Subject: Two-armed grasping robot for research labs

We make laboratory robots and sell them through dealers to universities and research groups. Their next subject is teaching machines to pick groceries. We need a stationary robot with two seven-axis arms and five-finger hands, on a column and cabinet behind a work table. We expect to sell 100 a year.

Each arm must carry 5 kg at its tool flange, hand and camera included, and measure at least 580 mm from shoulder to flange. Every arm joint should reach 150 degrees a second, and the flange should return to a taught point within 0.1 mm. Contact forces at the wrist must be measured up to 150 N. The hand opens to 80 mm and pinches 0.5 kg. Students will knock the fingers shut.

Dealers fit their own grippers, so keep the usual flange: six M4 on a 49 mm circle, with a 31.5 mm bore. They must be able to change a hand in minutes. We supply the depth cameras. Two measure 90 x 25 x 25 mm (two M3, 45 apart, and a 1/4-20 thread), one for standing eye height and one for the chest. One for each wrist measures 42 x 42 x 23 mm (two M3, 20 apart).

The stand may be 800 mm wide. The table is 750 mm high, its underside at 710, and may overhang the cabinet. The whole may weigh 135 kg, and must not tip when someone pushes its top with 150 N while both loaded arms reach over the table.

Supply is 230 V, 2,000 W, in dry heated rooms. It needs an emergency stop to ISO 13850 that can be reached from outside the arms' range, and no arm may fall when power fails.

Works cost should stay below 35,000 euros. We machine, weld, bend sheet and assemble ourselves. Around us are foundries, moulders, printing bureaus, platers, extruders, forges, gear makers, spring makers and board assemblers.

---

**What 5 kg at arm's length asks of each joint**

I take 256 mm for the upper arm, 210 mm for the forearm and 172.5 mm from wrist to flange. That makes 638.5 mm. With the arm level, the load gives 5 x 9.81 x 0.6385 = 31 N m at the shoulder bend, J2. I estimate 4.5 kg of arm beyond J2, centred 0.3 m out, which adds 13 N m. J2 therefore holds 44 N m. The same sum gives about 23 N m at the elbow, J4, and 9 N m at the wrist bend, J6. J1, J3 and J5 roll, and each sees at most what the bend after it sees. J7 sees almost nothing of a centred load.

**Three joint sizes for fourteen joints**

One size throughout would be cheapest to stock. But large modules at J3 to J7 would add about 2 kg to each arm, raise J2 to some 53 N m and make the wrist 81 mm thick. Seven sizes would spoil the cost aim. I settle on three, rated and peak:

- J1 and J2: 60 and 120 N m, 81 mm across.
- J3 and J4: 30 and 60 N m, 70 mm across.
- J5 to J7: 10 and 25 N m, 58 mm across.

All are strain wave reducers with a frameless motor in line, so the axis stays hollow. The large motor gives 0.8 N m x 100 x 0.75 efficiency = 60 N m. Running at 180 degrees a second takes 180 x 101 / 6 = 3,030 rpm. The smaller joints reach 225 degrees a second at about the same motor speed.

A crossed-roller bearing in each reducer takes the tilting load. The reducers are made to order, with races, seats and threads in the spline rings, which keeps the large one 21 mm long. The price is that no catalogue rating covers them.

One encoder ring sits on the motor shaft and one on a tube from the output. The second sees the link's true angle. At 19 bits, one step is 2 x pi x 638.5 / 524,288 = 0.008 mm at the flange.

**When the power fails**

A friction brake big enough to hold the motor would lengthen each module and take several watts to stay open. Instead a spring sets a pin between four teeth on a disc, and a solenoid frees it and then holds it on 1 W. The disc is clamped between bronze plates that slip at 1 N m on the motor in the large joint and 0.6 N m in the medium one. At the joint that is 101 and 49 N m, above the static 44 and 23 but below the reducers' peaks.

The disc may turn a quarter turn before the pin bites. At J2 that is 0.9 degrees, or 10 mm at the flange. J5 to J7 have no room for a pin, so their boards short the motor windings and a loaded wrist creeps down. J5 and J6 must become medium modules, which have the pin but make the wrist 70 mm thick.

**Shells that carry torque, at 200 of each kind**

There are six kinds of link shell, each used twice. They are hollow and curved, so milling from solid would waste most of the block and could not reach the inside. Die-casting tools don't pay at 200 a year. I choose sand-cast A356 with a core, with 4 to 4.5 mm walls, bored at the seats.

Two 4 mm square keys at each reducer seat carry the torque; only a bend's output passes it on by screws and a dowel instead. At 120 N m each presses the shell with 120 / (2 x 0.0383) = 1,570 N on 12 mm2, or 131 MPa when both bear, with no help from the screws; sand-cast A356-T6 yields at about 165 MPa. Ten radial screws hold the large module at each such seat, under a rubber band that a dealer can lift off. Module housings, flanges and shafts are turned, 400 or 600 of each a year. Caps and hand covers are printed nylon, which needs no tools.

**Leads inside, leads outside**

Power and bus run from board to board through the hollow tubes. In the wrist modules the tube's bore is 7.5 mm. The twisted cores fill about 3.2 mm, and the 5 mm USB lead of the wrist camera won't fit beside them. That lead and the hand's go outside, in a sleeve. It costs movement: while the sleeves are on, the controller keeps J1 to J6 within 45 degrees of the working pose.

**A hand with its drives in the palm**

Tendons from the forearm would make slimmer fingers, but they would cross the flange and spoil quick hand changes. Four lead-screw actuators, each 12 mm wide, lie side by side at 19 mm pitch. Each pulls a finger through a short link, and a crossed link curls the tip. A fifth actuator bends the thumb, and a worm drive swings it.

The pull link has a slot with 10 mm of lost motion, so a finger that is knocked shut folds against a light spring. An open finger that is pushed back lies on two metal stops. The thumb bends back 30 degrees, which gives an opening of 93 mm.

Against two fingers, the thumb limits the pinch. Near straight, its tip joint turns about 1.1 times as fast as its root, so 420 N mm / (44 + 1.1 x 19 mm) = 6.5 N. With a friction of 0.6 on both sides that holds 7.8 N, or 0.8 kg. A single finger near straight is weaker: its pad lies 68 mm from the root and its tip turns 1.5 times as fast, so it gives 420 / (68 + 1.5 x 32) = 3.6 N and holds 0.44 kg.

Finger segments are investment cast, polished and nickel plated. The palm's frame plate is drilled for both hands and turned over for the left one. A collar stays on the tool flange, and the hand leaves it with three M4 screws, one M8 plug and the screw of the lead's clip behind that plug. Behind it sits a bought six-axis force sensor for 200 N and 40 N m.

**A stand that is spread, not ballasted**

The column is a 100 x 100 mm slotted aluminium profile, so cameras and dealers' fittings clamp at any height. The arms stand on seats that lean 30 degrees outward, which puts the shoulders 2 x (106 + 120) = 452 mm apart. Upright seats would leave them 212 mm apart, close beside the column.

At the column's top the push makes 150 x 1.58 = 237 N m. With both loaded arms forward, the stand and loads weigh 118.6 kg and the arms pull forward with 9.1 kg m. Feet under the cabinet's front posts, 228.5 mm out, would resist with only (118.6 x 0.2285 - 9.1) x 9.81 = 177 N m. Ballast at the rear posts would need 13 kg just to balance the push, with no margin. So two steel bars run forward under the table and put the front feet at 450 mm, which gives 434 N m. Ballast for the same margin would weigh about 57 kg and break the mass limit. With all the weight on the front feet, a 40 x 20 mm bar sees 582 N x 221.5 mm / 2,667 mm3 = 48 MPa, far below the 225 MPa at which S235 of this thickness yields.

**Power and stopping**

Two 1,000 W supplies feed 24 V, one for each arm. One stop button is on the cabinet. The other is in a box on a 5 m cord, with the reset. Either tells the controllers to halt the arms and drop the pins, and contactors cut the power 0.5 s later.

**Order of assembly and service**

Each joint module is built and calibrated on the bench, and so is each hand. The cabinet is welded, painted and wired, and the column and seats follow. The arm grows from its base: plug in a module, slide it into its shell, fit screws and band, then the next link. Each arm's hand goes on last. A dealer replaces a whole module or hand.

**Check against the brief**

- 5 kg at the flange: met on static torque for a load centred there (44 of 60, 23 of 30 and 9 of 10 N m), but the reducers' ratings await a type test. With the hand on it is missed: held level in the fingers, about 2.7 kg already loads J6 to its rated torque. The full 4.3 kg in the fingers, 0.11 m past the flange, makes 9 + 4.3 x 9.81 x 0.11 = 14 N m: within a medium module's 30. The same 4.6 N m brings J3 and J4 to 23 + 4.6 = 28 of their 30 N m, and the heavier, longer wrist modules come on top, so that sum must be redone.
- Shoulder to flange: met, 638.5 mm against 580. The outer sleeves keep the arm from using all of its range.
- Speed: met by the gearing, 180 and 225 degrees a second where 150 are asked.
- Repeatability of 0.1 mm: to be tested.
- Wrist force: met by the sensor's ratings, 200 N and 40 N m. Sideways at the finger pads, 0.19 m out, 150 N on top of the 4.6 N m from a load in the fingers makes 150 x 0.19 + 4.6 = 33 N m. A sensor for 7 N m would reach its limit there at 37 N.
- Opening: met, 93 mm for 80. Pinch: 0.8 kg between thumb and two fingers by calculation, to be tested; missed with one finger near straight at the actuator's rated 100 N, 0.44 kg. Driven to its stall at 135 N, where the screw locks itself, it gives 0.44 x 1.35 = 0.59 kg, also to be tested.
- Knocks: a finger pushed shut yields. One pushed back while partly closed still loads its actuator. What blow the lead screw stands has to be worked out; if too little, the push link needs a spring.
- Flange and cameras: met, with six M4 on 49 mm round a 31.5 mm bore, and camera screws 45 and 20 mm apart. The head camera is at about 1.6 m, the chest camera at 1.135 m.
- Hand change: three screws, a clip and a plug; the time is to be tested.
- Width: met, 727 of 800 mm over the levelling feet.
- Table: met, with the cabinet's top at 650 mm, under the table's 710. The front corner bracket rises to 730 mm at the column, so the table's edge stops short of it.
- Mass: not shown yet. I estimate 110 to 125 of the 135 kg, without the heavier wrist modules and the end stops; all parts have to be added up with these. The sums for tipping use the lower figure.
- Tipping: met, 434 N m forward and, with both arms swung to one side, (118.6 x 0.3385 - 9.1) x 9.81 = 305 N m sideways, against 237 N m.
- Supply: two 1,000 W units on 230 V; the draw with losses is to be tested. The controllers let each arm draw 32 A for a second. With 96 W for hands and logic, and supplies that I take to be 85% efficient, that makes (2 x 32 x 24 + 96) / 0.85 = 1,920 W. At 40 A it would be 2,370 W. Lifting 5 kg with J2, J4 and J6 all at full speed takes 12 x 44 / 60 + 7.5 x 23 / 30 + 2.7 x 9 / 10 = 17 A.
- Emergency stop: reach is met, as the 5 m cord takes the box well beyond the fingertips, 638.5 + 205 = 844 mm from the shoulder. The function is to be tested to ISO 13850.
- Power failure: from rest, J1 to J4 hold after a small drop. At full speed their clutches slip first, and how far the arm then runs on must be calculated. Missed at the wrist, which creeps down under load until J5 and J6 have the pin. J7's creep under an off-centre load is to be tested; if it turns, J7 must become a medium module too.
- Works cost: not costed; every part has to be priced against the 35,000 euros before release. Three module sizes, sand castings, printed covers and parts shared by both sides serve it.

Hard end stops are missed: the joints have none, and the controller alone limits them. Each needs a fixed stop past its soft limit that halts the loaded arm at full speed. J1, J3 and J5 lose a little travel; J7, which now turns 360 degrees either way, keeps less than half of its own. Where each stop sits, and what section takes the blow, has to be worked out.

For the medium modules at J5 and J6, the wrist and tool shells, the wrist's length and the runs of the leads have to be worked out anew. Neither these modules nor the end stops are in the model that follows yet. Release waits for both, for the sum for J3 and J4, and for the other sums, prices and tests left open above.

design.py (build123d, millimetres) builds the pieces and their assembly, and ends with product, the parts list, where each made piece names the folder of its shop programs. Its other words: bodies: what moves as one, the first standing still; joins: how the copies of a body hold; joints: a tree, each at 0 in the pose drawn; loops: pins that close a linkage; couples: gears, screws, belts and cables; followers: pushed along until they touch; springs: their two ends; cables: drawn only; order: each copy with the way it comes from, and how far; show: about six seconds of the product at work; beside: lies by the product; yearly: how many are made in a year; spec: the ratings, loads, sizes and flows of such a product; drives: what moves each axis; tools: tool points with their payload. Part 1 of 5:

FILE: design.py
"""Dual-arm grasping robot: two seven-axis arms with five-finger hands, on a column and a cabinet."""
import math
from bisect import bisect
from functools import cache
from itertools import accumulate
from types import SimpleNamespace as Sizes

from build123d import *

# ------------------------------------------------------------------ arms: axes and pose
SEAT_X, SEAT_Z, LEAN = 106, 1000, 30            # middle of each arm's foot, and its outward lean
SHOULDER, UPPER_ARM, FOREARM, WRIST = 240.5, 256, 210, 172.5
SEAM = (138, 15, 152, 14, 126, 14, 113)         # J1 to J7: to the turning seam from the foot, the arm's middle plane or the last bend
RANGE = (178, 130, 178, 135, 178, 128, 360)
SPEED = (180, 180, 225, 225, 225, 225, 225)
POSE = {"right": (40, 93.5, 45, 23, 7, 38, -30), "left": (-8.5, 78.5, -62, 54.5, 16, 51.5, 18)}
SIDES = {"right": -1, "left": 1}                # the robot's own right and left, along x

# ------------------------------------------------------------------ fasteners and fits: screws are of class 8.8, those of the arms' seats of 10.9; in arms and hands they go in with locking compound
PITCH = {2: 0.4, 2.5: 0.45, 3: 0.5, 4: 0.7, 5: 0.8, 6: 1, 8: 1, 12: 1.75}    # M8 is the fine thread of sensor sockets
CLEAR = {2: 2.4, 2.5: 2.9, 3: 3.4, 4: 4.5, 5: 5.5, 6: 6.6, 12: 13}
CAP_HEAD = {2: (3.8, 1.5), 2.5: (4.5, 2), 3: (5.5, 2.5), 4: (7, 3), 5: (8.5, 4), 6: (10, 5), 12: (18, 10)}    # ISO 4762: head, key
BUTTON_HEAD = {2.5: (4.7, 1.4, 1.5), 3: (5.7, 1.65, 2), 4: (7.6, 2.2, 2.5), 6: (10.5, 3.3, 4)}                  # ISO 7380: head, height, key
SUNK_HEAD = 2.24                                # ISO 10642: head over thread
FIT, GRIP, EDGE = 0.03, 0.008, 0.3              # play of a spigot; interference of a bearing seat; lead-in chamfer
SLIDE, RELIEF = 0.02, 0.05                      # play of a sliding bearing seat; how far a shaft is under size where a pressed ring passes over it
SLOT_ROOM = 0.3                                 # between a dowel and the end of its slot

# ------------------------------------------------------------------ joint modules: z = 0 is the turning seam, the output is on +z; all inside
# The bearings on the motor shaft have C4 clearance (ISO 5753): the press fit and the warm aluminium widen their thin inner rings.
RING_BEARINGS = {10: ("6700", 15), 12: ("6701", 18), 17: ("6703", 23), 20: ("6704", 27), 25: ("6705", 32), 30: ("6706", 37)}
BEARING_WIDTH, PILOT, BOARD, SHIELD, SPACER = 4, 1.5, 1.6, 1, 3.7
SEAL_WIDTH, SEAL_WALL, CORD, SQUEEZE = 2.5, 0.85, 1.5, 0.11    # PTFE ring on the motor shaft, and the O-ring that presses it lightly: greased, it drags 3 to 7% of the motor's torque
KEY = Sizes(length=8, width=2, height=2, sunk=1.2)    # ISO 773
SEAT_KEY = Sizes(side=4, length=5, slot=5.2, angles=(90, 270))    # between a reducer's ring and its shell
# Holding brake. The spring sets the pin with 0.6 to 0.85 N: pin and plunger, 2.8 g, are fully in after 3.1 ms, within one gap of the disc at 3000 rpm.
# To free it, the motor backs the disc off the pin, and the coil gets 24 W for 50 ms: 770 ampere-turns push 2.5 N across the open gap, and 1.2 N hot and at 20 V. It then holds on 1 W.
SOLENOID = Sizes(d=13, length=12, pole=2.7, plunger=(6, 7), rod=1.5, stroke=1.5, ohms=24, off_board=0.3, flange=2, ears=(-3, 9))
BRAKE_PIN = Sizes(d=5, length=7.2, head=(7, 1.7), bore=(3.3, 5), bush=(7, 5), spring=(3, 0.25), clear=0.3)    # 58 N from the side, at the clutch's slip, press its bush with 26 MPa
STAR = Sizes(t=1.5, teeth=4, tooth=2.6, flank=20, clear=0.5)    # brake disc; its teeth pass the solenoid's rod, and their flanks meet the pin's head
CLUTCH = Sizes(plate=0.8, face=3.5, spring=1.8, clip=1.2, groove=1.3, groove_d={20: 19, 25: 23.9})    # circlips and grooves to DIN 471
ENCODER = Sizes(hub=1.9, face=2, track=3, gap=0.5, head=1, plate=1.3, spigot=1, room=2.5)
REAR_WALL, CUP_WALL, COVER_DEPTH, COVER_FLOOR, COVER_WINDOW = 5.5, 3.7, 4, 1.2, 7.5
COVER_CLOCK, BOARD_TURN = 85, 80                # degrees to the first cover screw; the drive board lies face down
NOSE_STEP, LEAD_HOLE, REBATE, STEM_MOUTH = 0.5, 4, 0.8, 0.5
STEM_GAP = 0.4                                  # between the stem's shoulder and its front bearing, so that the flange's screws don't press on the balls
BRAKE_ANGLE = 125                               # degrees round the axis to the brake's pin
BRAKE_LEAD, READER_LEAD = 335, 147              # degrees round the axis at which these leads reach the board
JOINT_SOCKET = Sizes(height=5.7, nose=4.2, wall=0.8, corner=1.8, clear=0.4)    # it stands on the drive board, and the cover's window passes over it
SENSOR_LOOP = Sizes(r=18, angle=205)            # J7's onward leads lie in a flat turn, over 100 long, up to the force sensor's socket
MIDDLE_PHASE = 168                              # degrees on the board to the second of the three half bridges
BUS, BUS_ASIDE = 1.4, 2.6                       # the twisted CAN pair, and how far its solder holes lie from those of the power cores


def module(**sizes):
    """A module's sizes, with the stations along its axis that follow from them."""
    m = Sizes(**sizes)
    m.wall = (m.shell - m.rim) / 2 + 1                          # cast wall of the shells round it
    m.band_z, m.pin_z = m.lip + m.band / 2, m.lip + m.margin    # the radial screws lie under the band
    m.clock = 90 / m.screws                                     # of the first axial screw, between two radial ones
    m.dowel_angle = 3 * m.clock                                 # midway between two axial screws
    m.foot = m.screw + 1                                        # thickness under the housing's screws; brim is that of the output flange
    m.engaged = m.link_length - m.web                           # of link screws and dowels in the output flange
    m.dowel_depth = m.link_length - m.brim - EDGE               # of the dowel in the circular spline; its tip just passes the flange's brim
    m.top, m.nose = m.ring + m.flange, m.ring - 3.8             # face of the output flange; front end of the motor shaft
    m.bearing_z = -m.ring - 2.2                                 # front face of the motor shaft's front bearing
    m.wall_z = m.bearing_z - BEARING_WIDTH
    m.rotor_z, m.rotor = m.wall_z - 2.5, m.stack - 4
    m.rear_z = m.rotor_z - m.rotor - SPACER                     # front face of the rear housing and of its bearing
    m.cup_z = m.rear_z - REAR_WALL
    m.disc_z = m.rear_z - BEARING_WIDTH - SPACER
    m.clip_z = m.disc_z - STAR.t - CLUTCH.plate
    m.tail = (m.clip_z - CLUTCH.groove if m.brake else m.cup_z - 0.6) - ENCODER.hub
    m.stem_end, m.track_z = m.tail - 3, m.tail - ENCODER.face   # the faces of both encoder rings lie in one plane
    m.reader_z = m.track_z - ENCODER.gap - ENCODER.head         # front of the encoder reader's plate
    m.rim_z, m.board_z = m.reader_z - ENCODER.spigot, m.reader_z - ENCODER.plate - ENCODER.room
    m.end = m.board_z - BOARD - COVER_DEPTH - COVER_FLOOR
    m.tracks = (m.stem / 2 + 3, m.rear / 2 + 4.5)               # middle of the output's and of the motor's track
    m.way_x = (-(m.ways[1] + 0.8) / 2, (m.ways[0] + 0.8) / 2)   # the flange's bores for power and bus leave a web of 0.8
    m.cup = m.case / 2 - CUP_WALL
    m.lead_r = m.cup - LEAD_HOLE / 2 - 0.1
    m.cover_r = (m.case - CUP_WALL) / 2
    m.seat = (m.ring + m.foot + m.screw + 1, m.ring + m.brim + m.screw + 0.8)    # depth of the shell's bore on the fixed and on the turning side
    return m


# The reducers are no stock units: a gear maker builds them to these drawings, with the races, seats and tapped holes in the spline rings themselves.
#   They are ordered and type-tested to the joint's own torque, with rated as the limit of the average load; no catalogue rating holds for them.
#   The peak shears a flexspline wall of a hundredth of its diameter with 61, 52 and 37 MPa.
# torque: rated and peak N m. The rated one is motor x ratio x 0.75; the drive's current limit and the brake's clutch keep within the peak.
# amps: of the motor at rated torque and 3000 rpm. through: what its board bears for good, with the joints beyond. slip: N m at which the brake's clutch gives, under the newtons of its spring.
# bore: the stem's common one. ways: the flange's bores for power and bus. core: outside of each power core to the next joint.
# inlet, inlet_angle: radius and degrees to the socket. onward: radius of the onward cores' solder holes. plug: length and width of socket and plug, and the plug's height.
# phase: diameter of the solder holes for the motor's cores, their radius, and the degrees between them.
LARGE = module(name="Large", shell=81, rim=74, lip=3, band=7.4, margin=4.3, pin=2.5, pin_length=8, ring=10.5, ratio=100, wave=50, pilot=55, oring=58,
               flange=7.5, brim=2.7, boss=58, dowel=4, link_screw=4, link_length=10, link_circle=46, link_screws=6, web=5, screw=3, screws=6, length=8, circle=67.2,
               case=60, stator=56, air=42, stack=20, front=30, rear=25, stem=12, brake=20.5, slip=(1, 175), torque=(60, 120), motor=0.8, amps=12, through=30,
               bore=9, ways=(5, 2.5), core=2.2, inlet=17, inlet_angle=55, onward=17, plug=(13, 9, 6), phase=(1.5, 24, 26.5))
MEDIUM = module(name="Medium", shell=70, rim=63, lip=3, band=6.4, margin=3.9, pin=2, pin_length=6, ring=9, ratio=80, wave=42, pilot=47, oring=49,
                flange=6, brim=2.2, boss=49, dowel=3, link_screw=3, link_length=8, link_circle=37, link_screws=6, web=4, screw=2.5, screws=6, length=8, circle=57.2,
                case=51, stator=47, air=35, stack=17, front=25, rear=20, stem=10, brake=18, slip=(0.6, 130), torque=(30, 60), motor=0.5, amps=7.5, through=23,
                bore=7.5, ways=(4, 2.2), core=1.8, inlet=15, inlet_angle=55, onward=15.5, plug=(11, 7.5, 5), phase=(1.5, 19.6, 35))
SMALL = module(name="Small", shell=58, rim=52, lip=2, band=6, margin=3.5, pin=2, pin_length=6, ring=8, ratio=80, wave=35, pilot=39, oring=41,
               flange=6, brim=2.2, boss=40, dowel=2.5, link_screw=3, link_length=8, link_circle=28, link_screws=4, web=3.5, screw=2, screws=4, length=6, circle=47,
               case=42, stator=38, air=29, stack=14, front=20, rear=17, stem=10, brake=0, torque=(10, 25), motor=0.18, amps=2.7, through=16,
               bore=7.5, ways=(4, 2.2), core=1.5, inlet=13, inlet_angle=115, onward=12.5, plug=(8.4, 6.4, 4), phase=(0.9, 15.3, 50))
MODULES = (LARGE, LARGE, MEDIUM, MEDIUM, SMALL, SMALL, SMALL)

# ------------------------------------------------------------------ link shells: the bend's axis is y, the arm runs along z
# neck: rows (z, y from, y to, half width). end: (y on the axis, slope, edge radius) of the barrel's closed or capped end.
# crotch: (y, z) in the bend's inner corner, round which the sections fan. gap: round the barrel of the link before; its bore leaves the blend steeply, with no feather edge.
LINKS = {
    1: Sizes(name="Shoulder shell", end=(66, 0, 15), blend=22, crotch=(-14, -54),
             neck=[(-85, -40.5, 40.5, 40.5), (-77, -34, 42, 38), (-66, -13, 46, 31), (-53, 1, 54, 26), (-35, 7, 63, 25), (0, 10, 74, 25)]),
    2: Sizes(name="Upper arm shell", end=(-52, 7, 9), blend=16, crotch=(14, 48), cap=68, gap=3,
             neck=[(10, -68, -24, 24), (37, -65, -15, 24), (50, -57, 2, 25), (64, -49, 23, 29), (82, -41, 33, 33), (104, -36, 35, 35), (124, -35, 35, 35)]),
    3: Sizes(name="Elbow shell", end=(62, 0, 11), blend=20, crotch=(-13, -48),
             neck=[(-87, -35, 35, 35), (-79, -29, 36.5, 33.5), (-68, -10, 41, 28), (-54, 3, 49, 23), (-35, 7, 61, 23), (0, 10, 71, 23)]),
    4: Sizes(name="Forearm shell", end=(-41, 9, 7), blend=13, crotch=(13, 41.5), cap=56, gap=2.5,
             neck=[(8, -57, -22, 20), (32, -55, -14, 20), (43, -49, 2, 22), (54, -42, 20, 26), (68, -35, 28, 28.5), (86, -30, 29, 29), (102, -29, 29, 29)]),
    5: Sizes(name="Wrist shell", end=(52, 0, 10), blend=16, crotch=(-14, -40),
             neck=[(-69, -29, 29, 29), (-63, -25, 30, 28), (-54, -8, 34, 23), (-44, 4, 41, 19), (-28, 9, 51, 19), (0, 11, 60, 19)]),
    6: Sizes(name="Tool shell", end=(-38, 10, 6), blend=10, crotch=(13, 35), cap=47, gap=1.5,
             neck=[(6, -53, -21, 18), (27, -50, -14, 18), (37, -45, 2, 21), (47, -39, 20, 26), (59, -33, 28, 28.5), (74, -30, 29, 29), (90, -29, 29, 29)]),
}
CROWN = 260                                     # radius of the barrels' domed ends
STOCK = 2                                       # the cast form runs this far past a machined end
WEB_HOLE, CAP_RIM, CAP_LEDGE = 16, 1.6, 6
CAP_SCREWS = (55, 180, 305)                     # degrees from the link's tube

# ------------------------------------------------------------------ arm base: z = 0 is the foot, the connector panel looks along +x
BASE_FLARE = [(0, 53.5), (10, 52.7), (30, 47.2), (55, 43), (80, 41.8), (137, 40.45), (170, 39.6)]  # (z, radius)
BULGE = Sizes(x=-33, r=20, top=14, height=90, lean=2)                                               # on the side toward the column
FOOT, FOOT_CIRCLE, SCALLOP, FOOT_HOLE = 10, 96, 9.6, 66
SPOT_FACE = 10                                  # seat of each foot screw, DIN 974-1 for M5
BASE_PLATE = Sizes(d=82, t=3, circle=73.6)
CONTROLLER = Sizes(d=62, circle=53, posts=8, power=(23, 0), net=(4, 24), antenna=(-3, -19), stop=(20, -14), onward=((13, 0), (12, 14)))
PANEL = Sizes(x=47, width=42, low=11, high=71, t=2, window=(26, 52), screws=(34, 52), power=25, net=47, antenna=61)
CAN, SENSOR_SPIGOT, SENSOR_PINS = 31, 10, 26    # bright can behind the force sensor, from J7's seam
GUIDE_BUTTON = Sizes(d=9, z=39, angles=(108, 252))    # for leading the arm by hand
SENSOR_SCREWS = Sizes(d=3.5, count=3, first=45, below=5.5)    # sunk heads round the force sensor's tool flange
TOOL_CIRCLE, TOOL_PILOT = 49, 31.5              # tool flange: six M4, and the ISO 9409 centring bore

# ------------------------------------------------------------------ hand: z = 0 is the tool flange, the palm looks along +x, the right thumb is on +y
ADAPTER = Sizes(d=58, t=8, neck=40, to=21, bore=32, hole=20, slot=10, z=16, angles=(0, 135, 225), spare=170)    # z and angles: of the screws that hold the hand in it; spare: degrees to a tapped hole in its rim
STUB = Sizes(low=9, shoulder=24, tongue=24, to=36, screws=(6, 31), bore=20, bore_to=20, way=7, way_x=3)
HAND_SOCKET = Sizes(d=8, collar=9.5, front=6, back=6, mouth=5, plug=12)    # M8, IEC 61076-2-104
HAND_LEAD, CAMERA_LEAD = 4, 5
LEAD_CLIP = Sizes(wall=1, width=6, tab=2, ear=3)    # it squeezes its lead's jacket, so that no pull reaches the plug
LEAD_BRACKET = Sizes(t=4, width=8, clip=39, angles=(-78, -14))    # clip: from the axis
PLATE_X, PLATE = -8, 3                          # frame plate inside the palm
ROOT_X, FINGER_PITCH = 3, 19
FINGERS = {"index": (1.5, 122), "middle": (0.5, 125), "ring": (-0.5, 121), "little": (-1.5, 112)}    # pitches from the middle, z of the root pin
# back and bend: its travel from straight. curl: its bend as it stands. eye: the crossed link's pin in the tip
FINGER = Sizes(length=36, width=15, root=7, tip=6, back=0, bend=90, curl=5, eye=(4, 4))
THUMB = Sizes(length=25, width=15, root=7, tip=6, back=30, bend=45, curl=25, eye=(5.7, 0.8))    # bent back, its cap stands 93 from the fingers
PIN, LEVER, CROSS = 2, (5.2, 4.6), 4            # pins; the lever's pin with the finger open; the crossed link's fixed pin lies this far off the root, both ways
OPENER = Sizes(wire=0.5, r=3.35, y=-3.75, turns=6, legs=(8.5, 4.8), lean=5.8, turn=20, into=0.15, hub=2.5, room=3.9, slot=1.2)    # torsion spring on each middle pin
CHANNEL, LUG, LINK_Y, LINK_T = 7.6, (-3.6, 1.4), 2.55, 2
PUSH_LINK, ROD_X = 16, 3.5
GIVE = Sizes(slot=10, play=0.25, width=4.6, cross=0.45)    # lost motion of the push link and of the crossed link
# The ends of the bridge along a first segment's back, (x, z) from its root and from its middle pin, are the back stops; the root's is met this many degrees after the tip's.
# 50 N on an open fingertip press them with 74 and 55 MPa, and leave links and actuator slack
BRIDGE = Sizes(root=(-5, 8.3), middle=(-4.2, -6.6), face=1.9, late=1.5)
ACTUATOR = Sizes(length=32, width=12, low=-8, high=6.8, front=-25.5, rod=5.6, screws=(-32, -53))       # from the root pin
KNUCKLE = Sizes(screws=(-14.2, -18.8), dowels=(-10.5, -22.5), dowel=6, slot=2.6, heel=-25)    # from the root pin; 25 N from the side at the fingertip shear a dowel with 68 MPa
TIP_ROWS = [(6.6, -6, 6, -6.8, 6.8), (14, -5.8, 6, -7, 7), (22, -4.6, 6.6, -6.6, 6.6), (30, -1.6, 8.4, -6, 6), (38, 2, 10.4, -5.4, 5.4), (42, 4.4, 10.8, -4.2, 4.2), (44, 6.6, 10, -2.2, 2.2)]
PAD = Sizes(x=7.7, z=32, slope=12, length=14, width=6, t=1.5)
PEG, PEG_TO, THUMB_CAP = 11, 19, 22
SWING_AT, SWING_SHAFT, SWING_FLAT, SWING = (29, 20, 51), 6, 2.5, (-35, 55)
THUMB_POSE = {"right": 48, "left": 22}
THUMB_ROOT, THUMB_TILT, THUMB_HUB = (43, 57), 40, (0.5, 10)    # its root pin, out from the swing axis and along it
GEAR_MOTOR = Sizes(width=12, low=-18, high=-6, tail=-25, screws=(-21, -14))    # from SWING_AT
YOKE = Sizes(ear=4, web=6, play=0.2, corner=3, bush=8, screws=(-16.5, -7.5), head=(8.5, 1.5))
PALM_ROWS = [(22, -24, 24, -24, 24, 2), (32, -22.5, 21, -29, 32, 2.5), (46, -21, 17, -36.5, 37.5, 3.1), (64, -19, 15.5, -40.5, 40.5, 3.5),
             (92, -16, 15.5, -41.5, 41.5, 3.9), (110, -14, 15.5, -41.5, 41.5, 3.9), (124, -10, 14, -41, 41, 3.6)]
HEEL = Sizes(r=9.5, low=24.5, high=51, slot=9, slot_to=66)    # swelling round the thumb's drive
SLEEVE_ROWS = [(-62, -14.5, 12.5, -10, 10, 3.2), (-46, -16, 13.5, -12, 12, 2.8), (-28, -15, 12.5, -11, 11, 3), (-9, -14.5, 11, -10, 10, 3.4)]
SKIN, PALM_SEAM = 1.8, 6
SIDE_NOTCH = Sizes(x=5, z=98, width=8, length=24)    # in the covers' seam, beside the index finger's push link
PALM_POSTS = ((-22, 45), (0, 74), (-19, 92), (19, 96))
HAND_BOARD = Sizes(width=34, length=28, y=-2, z=52, screws=26, spacer=4, window=(20.5, 58), plugs=[(u, v) for v in (-7, 7) for u in (-7, 0, 7)])
OUTRIGGER = Sizes(turn=69, r=98, z=87.5, tilt=35, pod=48, foot=5, sleeve=(4.2, 6), boss=(6, 9.5))
WRIST_CAMERA = Sizes(side=42, depth=23, screws=20, socket=15)
MICRO_B = Sizes(nose=(12.25, 1.85, 5), body=(17, 8, 10))    # USB 3 Micro-B, its lead at a right angle
TYPE_C = Sizes(nose=(8.25, 2.4, 6.5), body=(12, 6.5, 22))   # USB Type-C

# ------------------------------------------------------------------ stand
COLUMN, COLUMN_TOP, SLOT_X = 100, 1582, 25
SLOT = Sizes(mouth=10, lip=4.5, edge=0.5, width=20, depth=12.5, nut=(19, 6, 14))
CABINET = Sizes(width=720, depth=500, height=650, foot=30, tube=40, wall=2, post_wall=4, sole=20, top=6, floor=8, skin=1.5, screws=(90, 345, 600), beam=75)
FEET = (-450, 300)                              # y of the levelling feet: the stand bears a push of a fifth of its weight at the column's top, arms forward and loaded
BRACKET = Sizes(depth=108, back=8, low=952, under=972, high=1043, tip=46, screws=(961, 1036))
CHEST = Sizes(width=122, waist=106, low=1044, high=1189, waist_z=(1086, 1146), t=8, screws=(1056, 1180), counterbore=(11.5, 3.5), fork=(1068, 1100),
              spare=((0, 1180), (-30, 1155), (30, 1155), (-41, 1094), (41, 1094), (-47, 1118), (47, 1118), (-47, 1146), (47, 1146)))
FORK = Sizes(width=20, gap=4, low=1052, high=1112, reach=36, pivot=1079, nut=(8, 4.7), ribs=5)
CHEST_CAMERA_Z = 1135
HEAD = Sizes(width=72, t=5, low=1546, knee=(-88, 1622), tilt=20, shelf=34, screws=1563, spare=((0, 1579), (-30, 1553), (30, 1553)))
CHEEK = Sizes(t=10, depth=90, waist=74, low=1438, high=1588, waist_z=(1489, 1550), screws=(1487, 1548))
SPARE_NUTS = (1489, 1505)
CAMERA = Sizes(width=90, height=25, screws=45, socket=16, vents=((17, 15), (4, 20)), pitch=4)    # vents: slots in a row, and how far behind the front
GUSSET = Sizes(leg=80, width=80, t=8, screws=55)
SUPPLY = Sizes(size=(127, 295, 41), x=220, screws=(100, 315))
RAIL = Sizes(length=270, screws=250, ys=(0, -130))    # top-hat rails EN 60715, 35 x 7.5
SWITCHGEAR = {"Mains breaker": (0, [-105], 36, 70), "Safety relay": (0, [-74], 22.5, 100), "Contactor": (0, [-38, 9], 45, 85), "Fuse holder": (0, [79], 90, 70),
              "Terminal block": (1, [-95], 50, 45), "Shunt regulator": (1, [-35, 20], 45, 90), "Network switch": (1, [70], 24, 80), "USB hub": (1, [103], 32, 80)}    # rail, xs, width, height
BUTTONS, GROMMET_AT, GROMMET = ((250, 170), (190, 170)), (0, 172), 60                                 # second stop button and mains switch
STOP_BOX = Sizes(size=(70, 115, 60), at=(-1150, -150), pitch=55, lead_z=25, gland=(280, 200))         # on a 5 m cord, for the operator's place beyond the arms' reach
INLET_AT, OUTLET_AT, OUTLET, STUD_AT = (-200, 170), (-100, 170), 25, (-150, 260)                      # mains lead, data leads and earth stud on the panels
LOCK_WASHER = Sizes(bore=4, d=8, t=0.5)                                                               # DIN 6798 A


# ================================================================== sketches and holes that many pieces use
def chamfered(points):
    """A polygon's corners; one with a third number is cut off by that much."""
    out = []
    for before, p, after in zip([points[-1], *points], points, [*points[1:], points[0]]):
        for q in (before, after) if len(p) > 2 else (None,):
            t = p[2] / math.dist(p[:2], q[:2]) if q else 0
            out.append((p[0] + t * (q[0] - p[0]), p[1] + t * (q[1] - p[1])) if q else p)
    return out


def section(points):
    """The sketch through (r, z) or (x, z) points."""
    return Face(Wire.make_polygon([(r, 0, z) for r, z in chamfered(points)]))


def ring_profile(bore, outside, low, high, edge=0.0):
    return [p + (edge,) * bool(edge) for p in ((bore / 2, low), (outside / 2, low), (outside / 2, high), (bore / 2, high))]


def belt(circles):
    """The outline that a belt takes round circles (x, y, r), which are listed anticlockwise."""
    normals = [math.atan2(b[1] - a[1], b[0] - a[0]) - math.acos((a[2] - b[2]) / math.dist(a[:2], b[:2])) for a, b in zip(circles, circles[1:] + circles[:1])]
    on = lambda c, a: (c[0] + c[2] * math.cos(a), c[1] + c[2] * math.sin(a))
    edges = []
    for k, c in enumerate(circles):
        a, b = normals[k - 1], normals[k]
        edges += [Edge.make_three_point_arc(on(c, a), on(c, a + (b - a) % math.tau / 2), on(c, b)), Edge.make_line(on(c, b), on(circles[(k + 1) % len(circles)], b))]
    return Face(Wire(edges))


def polar(r, degrees, z=0.0):
    return (r * math.cos(math.radians(degrees)), r * math.sin(math.radians(degrees)), z)


def spaced(count, first=0.0):
    return [first + 360 * k / count for k in range(count)]


def facing(at, way):
    """A place whose z looks along way."""
    return Location(Plane(at, z_dir=way))


def bolt_circle(d, count, z, way=1, first=0.0):
    return [facing(polar(d / 2, a, z), (0, 0, way)) for a in spaced(count, first)]


def radial(d, count, z, first=None):
    return [facing(polar(d / 2, a, z), polar(1, a)) for a in spaced(count, 180 / count if first is None else first)]


def drilled(places, d, depth, sink=0.0, ream=False):
    """Holes, each from its place along that place's -z; depth is that of the full diameter, and a reamed one is drilled 1 deeper."""
    return [Sizes(place=p, d=d, depth=depth, tap=0, thread=0, sink=sink, ream=ream) for p in places]


def tapped(places, size, thread, through=False, pitches=3):
    run_out = (2 if through else pitches) * PITCH[size]
    return [Sizes(place=p, d=round((size - PITCH[size]) * 20) / 20, depth=thread + run_out, tap=size, thread=thread + run_out * through, sink=0, ream=False) for p in places]


def cutters(holes):
    """What the drills, taps and countersinks take away."""
    solids = []
    for h in holes:
        mouth = [(h.tap / 2, 0.3), (h.tap / 2, -h.thread)] if h.tap else [(h.sink / 2 + 1, 1), (h.d / 2, (h.d - h.sink) / 2)] if h.sink else [(h.d / 2, 0.3)]
        floor = [(h.d / 2, -h.thread)] * (0 < h.thread < h.depth) + [(h.d / 2, -h.depth - h.ream), (0, -h.depth - h.ream - 0.3 * h.d)]
        solids.append(h.place * Solid.revolve(section([(0, mouth[0][1]), *mouth, *floor]), 360, Axis.Z))
    return solids


def sockets(places, size, depth):
    """Tapped holes of a bought part."""
    return [p * Solid.make_cylinder(size / 2, depth + 0.3, Plane((0, 0, -depth))) for p in places]


def threads(places, size, depth, male=False, pitch=None):
    return [{"male": male, "d": size, "pitch": pitch or PITCH[size], "from": list(p.position), "to": list((p * Pos(0, 0, -depth)).position)} for p in places]


def take(solids):
    """Cuts them from the piece that is being built."""
    add(solids, clean=False, mode=Mode.SUBTRACT)


def turned(profile, holes=()):
    """A piece that is one revolved section, with its holes."""
    with BuildPart() as piece:
        revolve(section(profile), Axis.Z)
        if holes:
            take(cutters(holes))
    return piece.part


def plate(sketch, thickness, holes=()):
    """A flat piece on z = 0, with the holes that are drilled after cutting."""
    with BuildPart() as piece:
        extrude(sketch, thickness, dir=(0, 0, 1))
        if holes:
            take(cutters(holes))
    return piece.part


def open_wires(face):
    """Outline and slots, which a hand can meet; the round holes are covered by what goes into them."""
    return [w for w in face.inner_wires() if len(w.edges()) > 1] + [face.outer_wire()]


def eased_plate(sketch, thickness, holes=()):
    """A flat piece that is too large to tumble, with its open edges chamfered on both faces."""
    with BuildPart() as piece:
        extrude(sketch, thickness, dir=(0, 0, 1))
        chamfer([edge for face in piece.faces().filter_by(Plane.XY) for wire in open_wires(face) for edge in wire.edges()], EDGE)
        if holes:
            take(cutters(holes))
    return piece.part


def above(points, z):
    return [Pos(x, y, z) for x, y, *_ in points]


UP, DOWN = (Align.CENTER, Align.CENTER, Align.MIN), (Align.CENTER, Align.CENTER, Align.MAX)


# ================================================================== standard parts
def make_screw(standard, d, length):
    with BuildPart() as screw:
        shank = [(0, -length), (d / 2, -length)]
        if standard == "ISO4762":
            (head, key), top = CAP_HEAD[d], d
            revolve(section([*shank, (d / 2, 0), (head / 2, 0), (head / 2, top, 0.08 * d), (0, top)]), Axis.Z)
        elif standard == "ISO10642":
            key, top = 0.65 * d, 0
            revolve(section([*shank, (d / 2, d * (1 - SUNK_HEAD) / 2), (d * SUNK_HEAD / 2, 0), (0, 0)]), Axis.Z)
        else:
            head, top, key = BUTTON_HEAD[d] if standard == "ISO7380" else (1.9 * d if standard == "TAPPING" else 2 * d, 0.8 * d, 0.7 * d)
            revolve(section([*shank, (d / 2, 0), (head / 2, 0), (head / 2, 0.3 * top), (0.4 * head, 0.75 * top), (0.26 * head, top), (0, top)]), Axis.Z)
        with BuildSketch(Plane.XY.offset(top)):
            RegularPolygon(key / 2, 6, major_radius=False)
        extrude(amount=-0.4 * d, mode=Mode.SUBTRACT)
    return screw.part


def make_pin(d, length):
    return turned([(0, 0), (d / 2, 0, 0.1 * d), (d / 2, length, 0.1 * d), (0, length)])


def make_o_ring(bore, cord):
    with BuildPart() as ring:
        Torus((bore + cord) / 2, cord / 2)
    return ring.part


def make_bearing_ring(bore, outer):
    """One ring of a sealed thin-section ball bearing; the outer one carries balls and seals."""
    outside = RING_BEARINGS[bore][1]
    split = bore + 0.32 * (outside - bore)
    if outer:
        land = outside - 0.32 * (outside - bore)
        return turned([(land / 2, 0), (outside / 2, 0), (outside / 2, BEARING_WIDTH), (land / 2, BEARING_WIDTH), (land / 2, BEARING_WIDTH - 0.3),
                       (split / 2 + 0.03, BEARING_WIDTH - 0.3), (split / 2 + 0.03, 0.3), (land / 2, 0.3)])
    return turned(ring_profile(bore, split, 0, BEARING_WIDTH))


def make_key():
    with BuildPart() as key:
        with BuildSketch():
            SlotOverall(KEY.length, KEY.width)
        extrude(amount=KEY.height)
    return key.part


# ================================================================== sculpted bodies
def between(rows, z):
    """The row at z, on curves that pass through the given rows and never overshoot them."""
    k = min(max(bisect([r[0] for r in rows], z) - 1, 0), len(rows) - 2)
    rate = lambda j, i: (rows[j + 1][i] - rows[j][i]) / (rows[j + 1][0] - rows[j][0]) if 0 <= j < len(rows) - 1 else 0
    mean = lambda p, q: 2 * p * q / (p + q) if p * q > 0 else 0
    h = rows[k + 1][0] - rows[k][0]
    t = min(max((z - rows[k][0]) / h, 0), 1)
    return [(1 + 2 * t) * (1 - t) ** 2 * rows[k][i] + t * t * (3 - 2 * t) * rows[k + 1][i]
            + h * t * (1 - t) * ((1 - t) * mean(rate(k - 1, i), rate(k, i)) - t * mean(rate(k, i), rate(k + 1, i))) for i in range(1, len(rows[0]))]


def blended(a, b, radius):
    """The nearer of two faces, with a blend where they meet."""
    return min(a, b) - max(radius - abs(a - b), 0) ** 3 / (6 * radius ** 2)


def link_form(n):
    """How far a point lies outside link n: an oval neck blended into a barrel, both trimmed by the domed end."""
    link, radius, way = LINKS[n], MODULES[n if n % 2 else n - 1].shell / 2, 1 if n % 2 else -1
    end, slope, edge = link.end

    def oval(x, y, z):
        y0, y1, half = between(link.neck, z)
        u, v = x / half, (2 * y - y0 - y1) / (y1 - y0)
        return math.hypot(u, v) + 1e-9, math.hypot(u / half, 2 * v / (y1 - y0)) + 1e-9

    def outside(x, y, z):
        out, across = oval(x, y, z)
        neck = max((out - 1) / math.hypot(across / out, oval(x, y, z + 0.5)[0] - oval(x, y, z - 0.5)[0]), way * z)
        dome = way * (y - end) - z * math.tan(math.radians(slope)) + (x * x + min(abs(z), radius) ** 2) / (2 * CROWN)
        return -blended(-blended(math.hypot(x, z) - radius, neck, 1.5 * link.blend), -dome, 1.5 * edge)
    return outside


def half_section(form, start, way):
    """Evenly spaced points round the +x half of the section that stands on the line from start along way."""
    inside = lambda p: form(*p) < 0
    on_line = lambda s, x=0: (x, start[0] + s * way[0], start[1] + s * way[1])
    span = [s for s in range(0, 170, 2) if inside(on_line(s))]
    middle, long, fine = (span[0] + span[-1]) / 2, (span[-1] - span[0]) / 2, []
    for k in range(49):
        along, across, near, far = -math.cos(k * math.pi / 48) * long / 30, math.sin(k * math.pi / 48), 0, 14
        while inside(on_line(middle + far * along, far * across)):
            near, far = far, far + 6
        for _ in range(13):
            t = (near + far) / 2
            near, far = (t, far) if inside(on_line(middle + t * along, t * across)) else (near, t)
        fine.append((middle + near * along, near * across))
    rows = [(s, *p) for s, p in zip([0, *accumulate(math.dist(a, b) for a, b in zip(fine, fine[1:]))], fine)]
    return [Vector(on_line(*between(rows, rows[-1][0] * k / 14))) for k in range(15)]


def link_sizes(n):
    """The module in link n's bend, the module at its round end, and the z of that end's seam."""
    return (MODULES[n], MODULES[n - 1], SEAM[n - 1] - (SHOULDER, UPPER_ARM, FOREARM)[n // 2]) if n % 2 else (MODULES[n - 1], MODULES[n], SEAM[n])


@cache
def link_sections(n, count=40):
    """Sections from the round end along the neck, then fanned round the crotch to the barrel's mouth."""
    (bend, roll, seam), way, (y, z) = link_sizes(n), 1 if n % 2 else -1, LINKS[n].crotch
    first = seam + way * (roll.lip - STOCK)
    straight, fan = abs(z - first), (0.9 if n % 2 else 1.7) * bend.shell
    run = [(straight + fan) * k / count for k in range(count + 1)]
    turned = [math.log(1 + math.exp((s - straight) / 9)) - math.log(1 + math.exp(-straight / 9)) for s in run]
    gone = [s - 9 * t for s, t in zip(run, turned)]
    form, sections = link_form(n), []
    for g, t in zip(gone, turned):
        a = math.pi / 2 * t / turned[-1]
        along, back = (way * math.cos(a), way * math.sin(a)), 60 * (1 - g / gone[-1]) ** 0.5
        sections.append(half_section(form, (y - back * along[0], first + (z - first) * g / gone[-1] - back * along[1]), along))
    return sections


@cache
def link_body(n, wall=0):
    """The outer body of link n, or with wall the room inside it, which runs past both ends."""
    form, sections = link_form(n), [list(s) for s in link_sections(n)]
    if wall:
        normal = lambda p: Vector([form(*(p + d)) - form(*(p - d)) for d in (Vector(1, 0, 0), Vector(0, 1, 0), Vector(0, 0, 1))]).normalized()
        way, z, y = 1 if n % 2 else -1, sections[0][0].Z, sections[-1][0].Y
        sections = [[p - normal(p) * wall for p in s] for s in sections]
        sections[0] = [Vector(p.X, p.Y, z - way) for p in sections[0]]
        sections[-1] = [Vector(p.X, y - way, p.Z) for p in sections[-1]]
    ways = lambda points: [(side * (points[1] - points[0]).length, 0, 0) for side in (1, -1)]
    curves = [Edge.make_spline([(0 if k in (0, 14) else p.X, p.Y, p.Z) for k, p in enumerate(s)], ways(s), parameters=list(range(15)), scale=False) for s in sections]
    half = Shell.make_loft([Wire([c]) for c in curves]).face()
    ends = [Face(Wire([c, c.mirror(Plane.YZ)])) for c in (curves[0], curves[-1])]
    return Solid(Shell([half, half.mirror(Plane.YZ), *ends]))


def lofted(rows, wall=0.0, count=14):
    """A smooth body along z through rows (z, x from, x to, y from, y to, fullness), or with wall the room inside it, which runs past both ends."""
    rows, wires = [r if len(r) > 5 else (*r, 2) for r in rows], []
    for k in range(count + 1):
        z = rows[0][0] + (rows[-1][0] - rows[0][0]) * k / count
        *sides, full = between(rows, z)
        slopes = [b - a for a, b in zip(between(rows, z - 0.5), between(rows, z + 0.5))]
        x0, x1, y0, y1 = (v + way * wall * math.hypot(1, s) for v, s, way in zip(sides, slopes, (1, -1, 1, -1)))
        z += 0.5 * bool(wall) * ((k == count) - (k == 0))
        reach = lambda a: (abs(math.cos(a)) ** full + abs(math.sin(a)) ** full) ** (-1 / full)
        points = [((x0 + x1 + (x1 - x0) * reach(a) * math.cos(a)) / 2, (y0 + y1 + (y1 - y0) * reach(a) * math.sin(a)) / 2, z) for a in map(math.radians, spaced(24, 187.5))]
        wires.append(Wire([Edge.make_spline(points, periodic=True, parameters=list(range(25)))]))
    return Solid.make_loft(wires)


# ================================================================== joint modules
def outside(bore):
    return RING_BEARINGS[bore][1]


def case_screws(m):
    return radial(m.case, 3, m.rear_z - REAR_WALL / 2, first=100)


def cover_screws(m, z):
    return bolt_circle(2 * m.cover_r, 3, z, -1, first=COVER_CLOCK)


def ring_screws(m, z, way=1):
    return bolt_circle(m.circle, m.screws, z, way, m.clock)


def housing_profile(m):
    lip, seal, seat, stator, shield_z = m.front / 2 + 0.4, m.front / 2 + SEAL_WALL + (1 - SQUEEZE) * CORD, (outside(m.front) + SLIDE) / 2, m.stator / 2, m.rear_z + SHIELD
    return [(lip, -m.ring + PILOT), ((m.pilot - FIT) / 2, -m.ring + PILOT, EDGE), ((m.pilot - FIT) / 2, -m.ring), (m.rim / 2 - 0.2, -m.ring, EDGE),
            (m.rim / 2 - 0.2, -m.ring - m.foot, EDGE), (m.case / 2, -m.ring - m.foot), (m.case / 2, m.cup_z), (stator + 0.5, m.cup_z, EDGE), (stator + 0.5, shield_z),
            (stator, shield_z), (stator, m.rotor_z), (stator - 1, m.rotor_z), (stator - 1, m.wall_z), (seat, m.wall_z, EDGE), (seat, m.bearing_z),
            (seal, m.bearing_z, 0.2), (seal, m.bearing_z + SEAL_WIDTH + 0.2), (lip, m.bearing_z + SEAL_WIDTH + 0.2)]


def housing_holes(m):
    return drilled(ring_screws(m, -m.ring), CLEAR[m.screw], m.foot) + drilled(case_screws(m), CLEAR[2], 2)


def make_housing(m):
    """Carries seal, front bearing and stator, and is screwed to the back of the reducer."""
    return turned(housing_profile(m), housing_holes(m))


def rear_housing_profile(m):
    """The rear bearing floats in its seat."""
    seat, spigot, cup, floor = (outside(m.rear) + SLIDE) / 2, (m.stator + 1 - FIT) / 2, m.cup, m.rear_z - BEARING_WIDTH - 0.2
    return [(seat, m.rear_z, EDGE), (spigot, m.rear_z, EDGE), (spigot, m.cup_z - 0.1), (m.case / 2, m.cup_z - 0.1), (m.case / 2, m.rim_z), (cup, m.rim_z, EDGE), (cup, m.cup_z),
            (seat - 0.7, m.cup_z), (seat - 0.7, floor), (seat, floor)]


def brake_places(m, z):
    """The brake's axis, if the module has one; x points outward."""
    return [Rot(0, 0, BRAKE_ANGLE) * Pos(m.brake, 0, z)] * bool(m.brake)


def rear_housing_holes(m):
    inset = (m.case - m.stator - 1) / 2
    return (drilled([Pos(0, -m.lead_r, m.rear_z)], LEAD_HOLE, REAR_WALL) + drilled(brake_places(m, m.rear_z), BRAKE_PIN.bush[0], REAR_WALL, ream=True)
            + tapped([p * Pos(0, 0, -inset) for p in case_screws(m)], 2, 4.2) + tapped(cover_screws(m, m.rim_z), 2, 5.2))


def make_rear_housing(m):
    """Carries rear bearing, the brake pin's bush, encoder reader and drive board."""
    return turned(rear_housing_profile(m), rear_housing_holes(m))


def cover_profile(m):
    rim, cup, hole = m.board_z - BOARD, m.cup, m.stem / 2 + 1
    return [(cup, rim), (m.case / 2, rim), (m.case / 2, m.end, EDGE), (hole, m.end, EDGE), (hole, m.end + COVER_FLOOR, EDGE), (cup, m.end + COVER_FLOOR)]


def lead_places(m, z):
    """Where the socket's tails, and where the leads to the next joint, stand on the board."""
    return Rot(0, 0, m.inlet_angle - 180) * Pos(0.5 - m.inlet, 0, z), Pos(-m.onward - 0.5, 0, z)


def lead_pattern(m):
    """(x, y, diameter) of plus, minus and the bus pair about such a place."""
    return [(0.5, m.core / 2 + 0.8, m.core), (0.5, -m.core / 2 - 0.8, m.core), (0.5 - BUS_ASIDE, 0, BUS)]


def solenoid_screws(z):
    return above([(SOLENOID.ears[0], side * SOLENOID.ears[1]) for side in (-1, 1)], z)


def cover_holes(m):
    """Its screws, those of the solenoid, and the seat of the bush that grips the onward leads."""
    return (drilled(cover_screws(m, m.end), 2.2, COVER_DEPTH + COVER_FLOOR) + drilled([lead_places(m, m.end)[1] * Rot(180, 0, 0)], COVER_WINDOW, COVER_FLOOR)
            + drilled([at * p * Rot(180, 0, 0) for at in brake_places(m, m.end) for p in solenoid_screws(0)], CLEAR[2], COVER_FLOOR))


def socket_sketch(m, clear=0.0):
    with BuildSketch() as outline:
        RectangleRounded(m.plug[0] + 2 * clear, m.plug[1] + 2 * clear, JOINT_SOCKET.corner + clear)
    return outline.sketch


def make_cover(m):
    """It goes on when all is soldered: its window passes over the socket, and it centres and carries the brake's solenoid."""
    window = socket_sketch(m, JOINT_SOCKET.clear)
    with BuildPart() as cover:
        revolve(section(cover_profile(m)), Axis.Z)
        extrude(socket_place(m) * window, -JOINT_SOCKET.height, mode=Mode.SUBTRACT)
        for at in brake_places(m, m.end):
            with Locations(at):
                Cylinder(SOLENOID.d / 2 + 0.05, COVER_DEPTH + COVER_FLOOR, align=UP, mode=Mode.SUBTRACT)
        take(cutters(cover_holes(m)))
    return cover.part


def shaft_profile(m):
    """It steps down from both bearing seats: neither bearing is pressed over the seal's track or a keyway, and the seal passes clear over the nose."""
    bore, seat, collar, front, rear = outside(m.stem) / 2 - 1, (outside(m.stem) - GRIP) / 2, m.front / 2 + 1, (m.front + GRIP) / 2, (m.rear + GRIP) / 2
    nose, track, tail, ramp, behind = (m.front - NOSE_STEP) / 2, (m.front - RELIEF) / 2, (m.rear - RELIEF) / 2, PILOT + 0.6 - m.ring, m.rear_z - BEARING_WIDTH
    return [(seat, m.nose, EDGE), (nose, m.nose, EDGE), (nose, ramp), (track, ramp - 1), (track, m.bearing_z + 0.2), (front, m.bearing_z), (front, m.wall_z), (collar, m.wall_z),
            (collar, m.rotor_z), (rear, m.rotor_z), (rear, behind), (tail, behind - 0.2), (tail, m.tail, EDGE),
            (seat, m.tail, EDGE), (seat, m.tail + BEARING_WIDTH), (bore, m.tail + BEARING_WIDTH), (bore, m.nose - BEARING_WIDTH), (seat, m.nose - BEARING_WIDTH)]


def keyways(m):
    """(radius of the floor, z of the middle): for wave generator, rotor, and the tabs of the clutch plates."""
    return ([((m.front - NOSE_STEP) / 2 - KEY.sunk, m.nose - 1 - KEY.length / 2), (m.rear / 2 - KEY.sunk, m.rotor_z - 2 - KEY.length / 2)]
            + [(m.rear / 2 - KEY.sunk, m.disc_z + CLUTCH.plate + 1.2 - KEY.length / 2), (m.rear / 2 - KEY.sunk, m.tail + 2)] * bool(m.brake))


def key_place(r, z):
    return Location(Plane((r, 0, z), x_dir=(0, 0, 1), z_dir=(1, 0, 0)))


def make_motor_shaft(m):
    with BuildPart() as shaft:
        revolve(section(shaft_profile(m)), Axis.Z)
        for r, z in keyways(m):
            with BuildSketch(Plane(key_place(r, z))):
                SlotOverall(KEY.length, KEY.width)
            extrude(amount=KEY.height, mode=Mode.SUBTRACT)
        if m.brake:
            revolve(section(ring_profile(CLUTCH.groove_d[m.rear], m.rear + 1, m.clip_z - CLUTCH.groove + 0.1, m.clip_z + 0.1)), Axis.Z, mode=Mode.SUBTRACT)
    return shaft.part


def output_profile(m):
    under, pilot, rim, seat, bore = m.ring - PILOT, (m.pilot - FIT) / 2, m.rim / 2 - 0.2, (m.stem - SLIDE) / 2, m.bore / 2
    return [(0, m.top), (m.boss / 2, m.top, EDGE), (m.boss / 2, m.ring + m.brim), (rim, m.ring + m.brim, EDGE), (rim, m.ring, EDGE), (pilot, m.ring), (pilot, under, EDGE),
            (seat + 0.8, under), (seat + 0.8, m.nose + STEM_GAP), (seat, m.nose + STEM_GAP), (seat, m.stem_end, EDGE), (bore + STEM_MOUTH, m.stem_end),
            (bore, m.stem_end + STEM_MOUTH / math.tan(math.radians(30))), (bore, m.ring), (0, m.ring + bore * math.tan(math.radians(20)))]


def link_screws(m, z):
    return bolt_circle(m.link_circle, m.link_screws, z, first=180 / m.link_screws)


def ring_dowel(m, z):
    return Pos(polar(m.circle / 2, m.dowel_angle, z))


def link_dowel(m, z):
    return Pos(m.link_circle / 2, 0, z)

def output_holes(m):
    """Screws to the spline, and screws and dowel to the next link, whose holes are blind so that no grease gets out; the two wire bores open into the stem."""
    return (drilled(ring_screws(m, m.ring + m.brim), CLEAR[m.screw], m.brim) + tapped(link_screws(m, m.top), m.link_screw, m.engaged + 1.6 * PITCH[m.link_screw], pitches=1.6)
            + drilled([link_dowel(m, m.top)], m.dowel, m.engaged, ream=True) + [h for x, d in zip(m.way_x, m.ways) for h in drilled([Pos(x, 0, m.top)], d, m.flange, sink=d + 0.4)])


def ring_slot(m):
    """The pilot alone centres the flange: the spline's dowel lies in a radial slot, open to the rim, and bears only on its sides"""
    return Rot(0, 0, m.dowel_angle) * Pos(m.circle / 2 - SLOT_ROOM + m.dowel / 2, 0, m.ring)


def ring_slot_sketch(m):
    with BuildSketch() as slot:
        SlotCenterToCenter(m.dowel, m.dowel + SLIDE)
    return slot.sketch


def make_output_flange(m):
    """Its stem slides through both bearings in the motor shaft, back to the output encoder. Power and bus part only in the flange, and twist together in the stem."""
    blank, slot = turned(output_profile(m), output_holes(m)), ring_slot_sketch(m)
    with BuildPart() as flange:
        add(blank)
        extrude(ring_slot(m) * slot, m.brim, mode=Mode.SUBTRACT)
    return flange.part


def spacer_profile(m):
    return ring_profile(m.rear + 0.1, m.rear + 2, 0, SPACER)


def make_spacer(m):
    """Between the rotor and the rear bearing."""
    return turned(spacer_profile(m))


def seal_profile(m):
    return ring_profile(m.front - RELIEF, m.front + 2 * SEAL_WALL, 0, SEAL_WIDTH - 0.1, 0.2)


def make_shaft_seal(m):
    return turned(seal_profile(m))


def shield_sketch(m):
    with BuildSketch() as shield:
        Circle(m.stator / 2 + 0.35)
        Circle(outside(m.rear) / 2 + 0.3, mode=Mode.SUBTRACT)
        with Locations((0, -m.lead_r)):
            Circle(LEAD_HOLE / 2, mode=Mode.SUBTRACT)
    return shield.sketch


def make_shield(m):
    """Soft steel between the motor's field and the encoders."""
    return plate(shield_sketch(m), SHIELD)


def brake_sketch(m):
    root, tip = m.rear / 2, m.brake - SOLENOID.rod / 2 - STAR.clear
    foot = STAR.tooth / 2 + (tip - root) * math.tan(math.radians(STAR.flank))
    with BuildSketch() as star:
        Circle(root + CLUTCH.face + 0.3)
        with PolarLocations(0, STAR.teeth, start_angle=BRAKE_ANGLE + 180 / STAR.teeth):
            Polygon((root, -foot), (tip, -STAR.tooth / 2), (tip, STAR.tooth / 2), (root, foot), align=None)
        fillet(star.vertices().filter_by(lambda v: math.hypot(v.X, v.Y) > tip), EDGE)
        Circle(root + 0.1, mode=Mode.SUBTRACT)
    return star.sketch


def make_brake_disc(m):
    """Without power the pin's head springs between its teeth. It is held only by the friction of the clutch plates, and slips if the motor still turns."""
    return plate(brake_sketch(m), STAR.t)


def clutch_sketch(m):
    with BuildSketch() as washer:
        Circle(m.rear / 2 + CLUTCH.face)
        Circle(m.rear / 2 + 0.1, mode=Mode.SUBTRACT)
        with Locations((m.rear / 2 - KEY.sunk + 0.2, 0)):
            Rectangle(2, KEY.width - 0.2, align=(Align.MIN, Align.CENTER))
    return washer.sketch


def make_clutch_plate(m):
    """One on each side of the brake disc, with its tab in the shaft's keyway."""
    return plate(clutch_sketch(m), CLUTCH.plate)


def drive_board_sketch(m):
    with BuildSketch() as board:
        Circle(m.case / 2)
        Circle(m.stem / 2, mode=Mode.SUBTRACT)
        with PolarLocations(m.cover_r + 2, 3, start_angle=BOARD_TURN - COVER_CLOCK):
            SlotCenterToCenter(4, 2.4, mode=Mode.SUBTRACT)
        if m.brake:
            with Locations(polar(m.brake, BOARD_TURN - BRAKE_ANGLE)):
                Circle(SOLENOID.rod / 2 + STAR.clear, mode=Mode.SUBTRACT)
    return board.sketch


def board_place(m):
    return Pos(0, 0, m.board_z) * Rot(0, 0, BOARD_TURN) * Rot(180, 0, 0)


def phase_angles(m):
    return [MIDDLE_PHASE + k * m.phase[2] for k in (-1, 0, 1)]


def make_drive_board(m):
    """With the plated holes of the socket's power pins, and of the onward and motor cores."""
    with BuildPart() as board:
        add(plate(drive_board_sketch(m), BOARD))
        with Locations([(board_place(m).inverse() * p * Pos(x, y)).position for p in lead_places(m, m.board_z - BOARD) for x, y, _ in lead_pattern(m)[:2]]):
            Hole(m.core / 2)
        with Locations([polar(m.phase[1], a) for a in phase_angles(m)]):
            Hole(m.phase[0] / 2)
    return board.part


def make_band(m):
    """Rubber, drawn as it lies stretched over a ring of radial screws."""
    return turned(ring_profile(m.shell - 2 * REBATE, m.shell + 0.4, 0.1 - m.band / 2, m.band / 2 - 0.1))


# ------------------------------------------------------------------ bought parts of a module
def rollers(m):
    """Radius, z and half diagonal of the crossed rollers."""
    half = m.wave / 25
    return m.wave / 2 + 1.2 + 1.3 * half, -half - 0.7, half


def seat_screws(m, d, z):
    """Evenly spaced round a seat, but for the two places of its keys; at a bend, the link's neck would keep a driver from one of those."""
    return [facing(polar(d / 2, a, z), polar(1, a)) for a in spaced(2 * m.screws) if a not in SEAT_KEY.angles]


def seat_keys(m, way):
    """The end of each key that lies against the ring's collar, in the middle of its outer face; x points outward, and z away from the seam."""
    return [Location(Plane(polar(m.shell / 2 - REBATE - 0.15, a, way * m.lip), x_dir=polar(1, a), z_dir=(0, 0, way))) for a in SEAT_KEY.angles]


def make_seat_key():
    """Two of them clock a module as it slides into its shell, and carry the peak torque without the screws."""
    with BuildPart() as key:
        Box(SEAT_KEY.side, SEAT_KEY.side, SEAT_KEY.length, align=(Align.MAX, Align.CENTER, Align.MIN))
        chamfer(key.edges().filter_by(Axis.X).group_by(Axis.Z)[-1], EDGE)
    return key.part


def reducer_holes(m, way):
    """(places, thread, depth) of the tapped holes in the fixed (-1) or turning (1) ring."""
    return [(seat_screws(m, m.rim - FIT, way * m.pin_z), m.pin, m.pin_length - m.wall + 2.4), (ring_screws(m, way * m.ring, way), m.screw, m.length - m.brim + 0.8)]


def make_reducer_ring(m, way):
    """The fixed ring with the flexspline (-1), or the circular spline (1); between them run the crossed rollers."""
    (r, z, half), rim, groove, bore, floor = rollers(m), (m.rim - FIT) / 2, m.oring / 2, m.wave / 2, m.ring - PILOT - 0.2
    face = [(m.pilot / 2, floor), (m.pilot / 2, m.ring, 0.2), (groove + 0.15, m.ring), (groove + 0.15, m.ring - 0.78), (groove + 1.45, m.ring - 0.78), (groove + 1.45, m.ring),
            (rim, m.ring, EDGE), (rim, m.lip), (m.shell / 2, m.lip), (m.shell / 2, 0.15, EDGE)]
    race = [(r - way * 0.1, way * 0.15), (r - way * 0.1, z + half - 0.08), (r - way * (half + 0.02), z), (r - way * 0.1, z - half + 0.08), (r - way * 0.1, 2 * z - 0.3 * (way < 0))]
    spline = [(bore + 0.6, 2 * z), (bore + 0.6, floor)] if way > 0 else [(bore + 0.5, 2 * z - 0.3), (bore + 0.5, floor - 0.4), (bore + 0.03, floor - 0.4), (bore + 0.03, -floor)]
    with BuildPart() as ring:
        revolve(section([(p[0], way * p[1], *p[2:]) for p in face] + race + spline), Axis.Z)
        for holes in reducer_holes(m, way):
            take(sockets(*holes))
        with Locations(seat_keys(m, way)):
            Box(SEAT_KEY.side, SEAT_KEY.side, SEAT_KEY.length, align=(Align.MAX, Align.CENTER, Align.MIN), mode=Mode.SUBTRACT)
        if way > 0:    # reamed over size, H7, so that the m6 dowel slides down to the floor
            take(sockets([ring_dowel(m, m.ring)], m.dowel + FIT, m.dowel_depth))
    return ring.part


def make_crossed_rollers(m):
    r, z, half = rollers(m)
    return turned([(r - half, z), (r, z - half), (r + half, z), (r, z + half)])


def keyed(profile, bore, low, high):
    """A bought hub with the keyway for a parallel key."""
    with BuildPart() as hub:
        revolve(section(profile), Axis.Z)
        with Locations((bore / 2, 0, low)):
            Box(2 * (KEY.height - KEY.sunk + 0.1), KEY.width + FIT, high - low, align=UP, mode=Mode.SUBTRACT)
    return hub.part


def make_wave_generator(m):
    bore, lip, back = (m.front - NOSE_STEP + FIT) / 2, outside(m.stem) / 2 + 0.3, -m.ring + PILOT + 0.8
    return keyed([(lip, m.nose), (bore, m.nose), (bore, back, EDGE), (bore + 3, back), (bore + 3, -1), (m.wave / 2, -1, EDGE), (m.wave / 2, m.nose + 1.3, EDGE), (lip, m.nose + 1.3)], m.front - NOSE_STEP, back, m.nose)


def make_rotor(m):
    return keyed(ring_profile(m.rear + GRIP + FIT, m.air - 0.8, m.rotor_z - m.rotor, m.rotor_z, EDGE), m.rear, m.rotor_z - m.rotor, m.rotor_z)


def make_stator(m):
    """The lamination stack, and the potted end windings on both sides."""
    bore, stack, coil, front, rear = m.air / 2, m.stator / 2 - 0.02, m.stator / 2 - 1.3, m.rotor_z, m.rotor_z - m.rotor
    return turned([(bore, front), (bore + 0.4, front), (bore + 0.4, front + 2, 0.8), (coil, front + 2, 0.8), (coil, front), (stack, front, 0.2),
                   (stack, rear), (coil, rear), (coil, rear - 2, 0.8), (bore + 0.4, rear - 2, 0.8), (bore + 0.4, rear), (bore, rear)])


def make_motor_magnet(m):
    """A steel cup with a coded track of 1 wide poles on its rim. Such a field falls to a five-hundredth over the 2 or more to the other track."""
    bore, inner, outer = (m.rear - RELIEF + FIT) / 2, m.tracks[1] - ENCODER.track / 2, m.tracks[1] + ENCODER.track / 2
    return turned([(bore - 0.8, m.tail), (bore - 0.8, m.tail - 0.4), (inner, m.tail - 0.4), (inner, m.track_z), (outer, m.track_z), (outer, m.tail + ENCODER.hub),
                   (bore, m.tail + ENCODER.hub, 0.2), (bore, m.tail)])


def make_output_magnet(m):
    """A steel hub with the same kind of track, inside the motor's."""
    bore, outer = (m.stem - SLIDE + FIT) / 2, m.tracks[0] + ENCODER.track / 2
    return turned([(bore, m.tail, 0.2), (bore + 0.75, m.tail), (bore + 0.75, m.tail - 0.8), (outer, m.tail - 0.8), (outer, m.track_z), (bore + 0.75, m.track_z),
                   (bore + 0.75, m.stem_end), (bore, m.stem_end)])


def make_encoder_reader(m):
    """One head over each track, on opposite sides of the axis. Its plate centres it in the rear housing, and its rim carries the drive board."""
    bore, spigot, back = m.stem / 2 + 1.2, m.cup - FIT / 2, m.reader_z - ENCODER.plate
    with BuildPart() as reader:
        revolve(section([(bore, m.reader_z), (spigot, m.reader_z, 0.2), (spigot, m.rim_z), (m.case / 2, m.rim_z), (m.case / 2, m.board_z), (m.cup - 0.2, m.board_z),
                         (m.cup - 0.2, back), (bore, back)]), Axis.Z)
        with Locations((m.tracks[0], 0, m.reader_z), (-m.tracks[1], 0, m.reader_z)):
            Box(ENCODER.track, 5, ENCODER.head, align=UP)
        with Locations(cover_screws(m, m.board_z)):
            Hole(1.1)
        with Locations([Pos(0, 0.3 - m.lead_r, back), *brake_places(m, back)]):
            Hole(LEAD_HOLE / 2)
    return reader.part


def make_wave_spring(m):
    return turned(ring_profile(m.rear + 0.2, m.rear + 0.2 + 2 * CLUTCH.spring, 0, SPACER - CLUTCH.plate))


def make_circlip(m):
    r = CLUTCH.groove_d[m.rear] / 2
    with BuildSketch() as clip:
        with Locations((0.5, 0)):
            Circle(r + 2.3)
        with Locations([(-r - 1.8, y) for y in (-2.8, 2.8)]):
            Circle(2.1)
            Circle(1, mode=Mode.SUBTRACT)
        Circle(r, mode=Mode.SUBTRACT)
        Rectangle(2 * r, 1.6, align=(Align.MAX, Align.CENTER), mode=Mode.SUBTRACT)
    return plate(clip.sketch, CLUTCH.clip)


def looking_back(r, angle, z):
    """The mouth of a socket: its plug comes from +z, the module's rear, and the leads leave along +x, clockwise round the axis."""
    return Location(Plane(polar(r, angle, z), x_dir=polar(1, angle - 90), z_dir=(0, 0, -1)))


def socket_place(m):
    return looking_back(m.inlet, m.inlet_angle, m.board_z - BOARD - JOINT_SOCKET.height)


def plug_nose(m):
    """Its cut corners key it."""
    x, y = (side / 2 - JOINT_SOCKET.wall for side in m.plug[:2])
    return Solid.extrude(Face(Wire.make_polygon(chamfered([(-x, -y, 1.2), (x, -y, 1.2), (x, y, 0.5), (-x, y, 0.5)]))), (0, 0, -JOINT_SOCKET.nose))
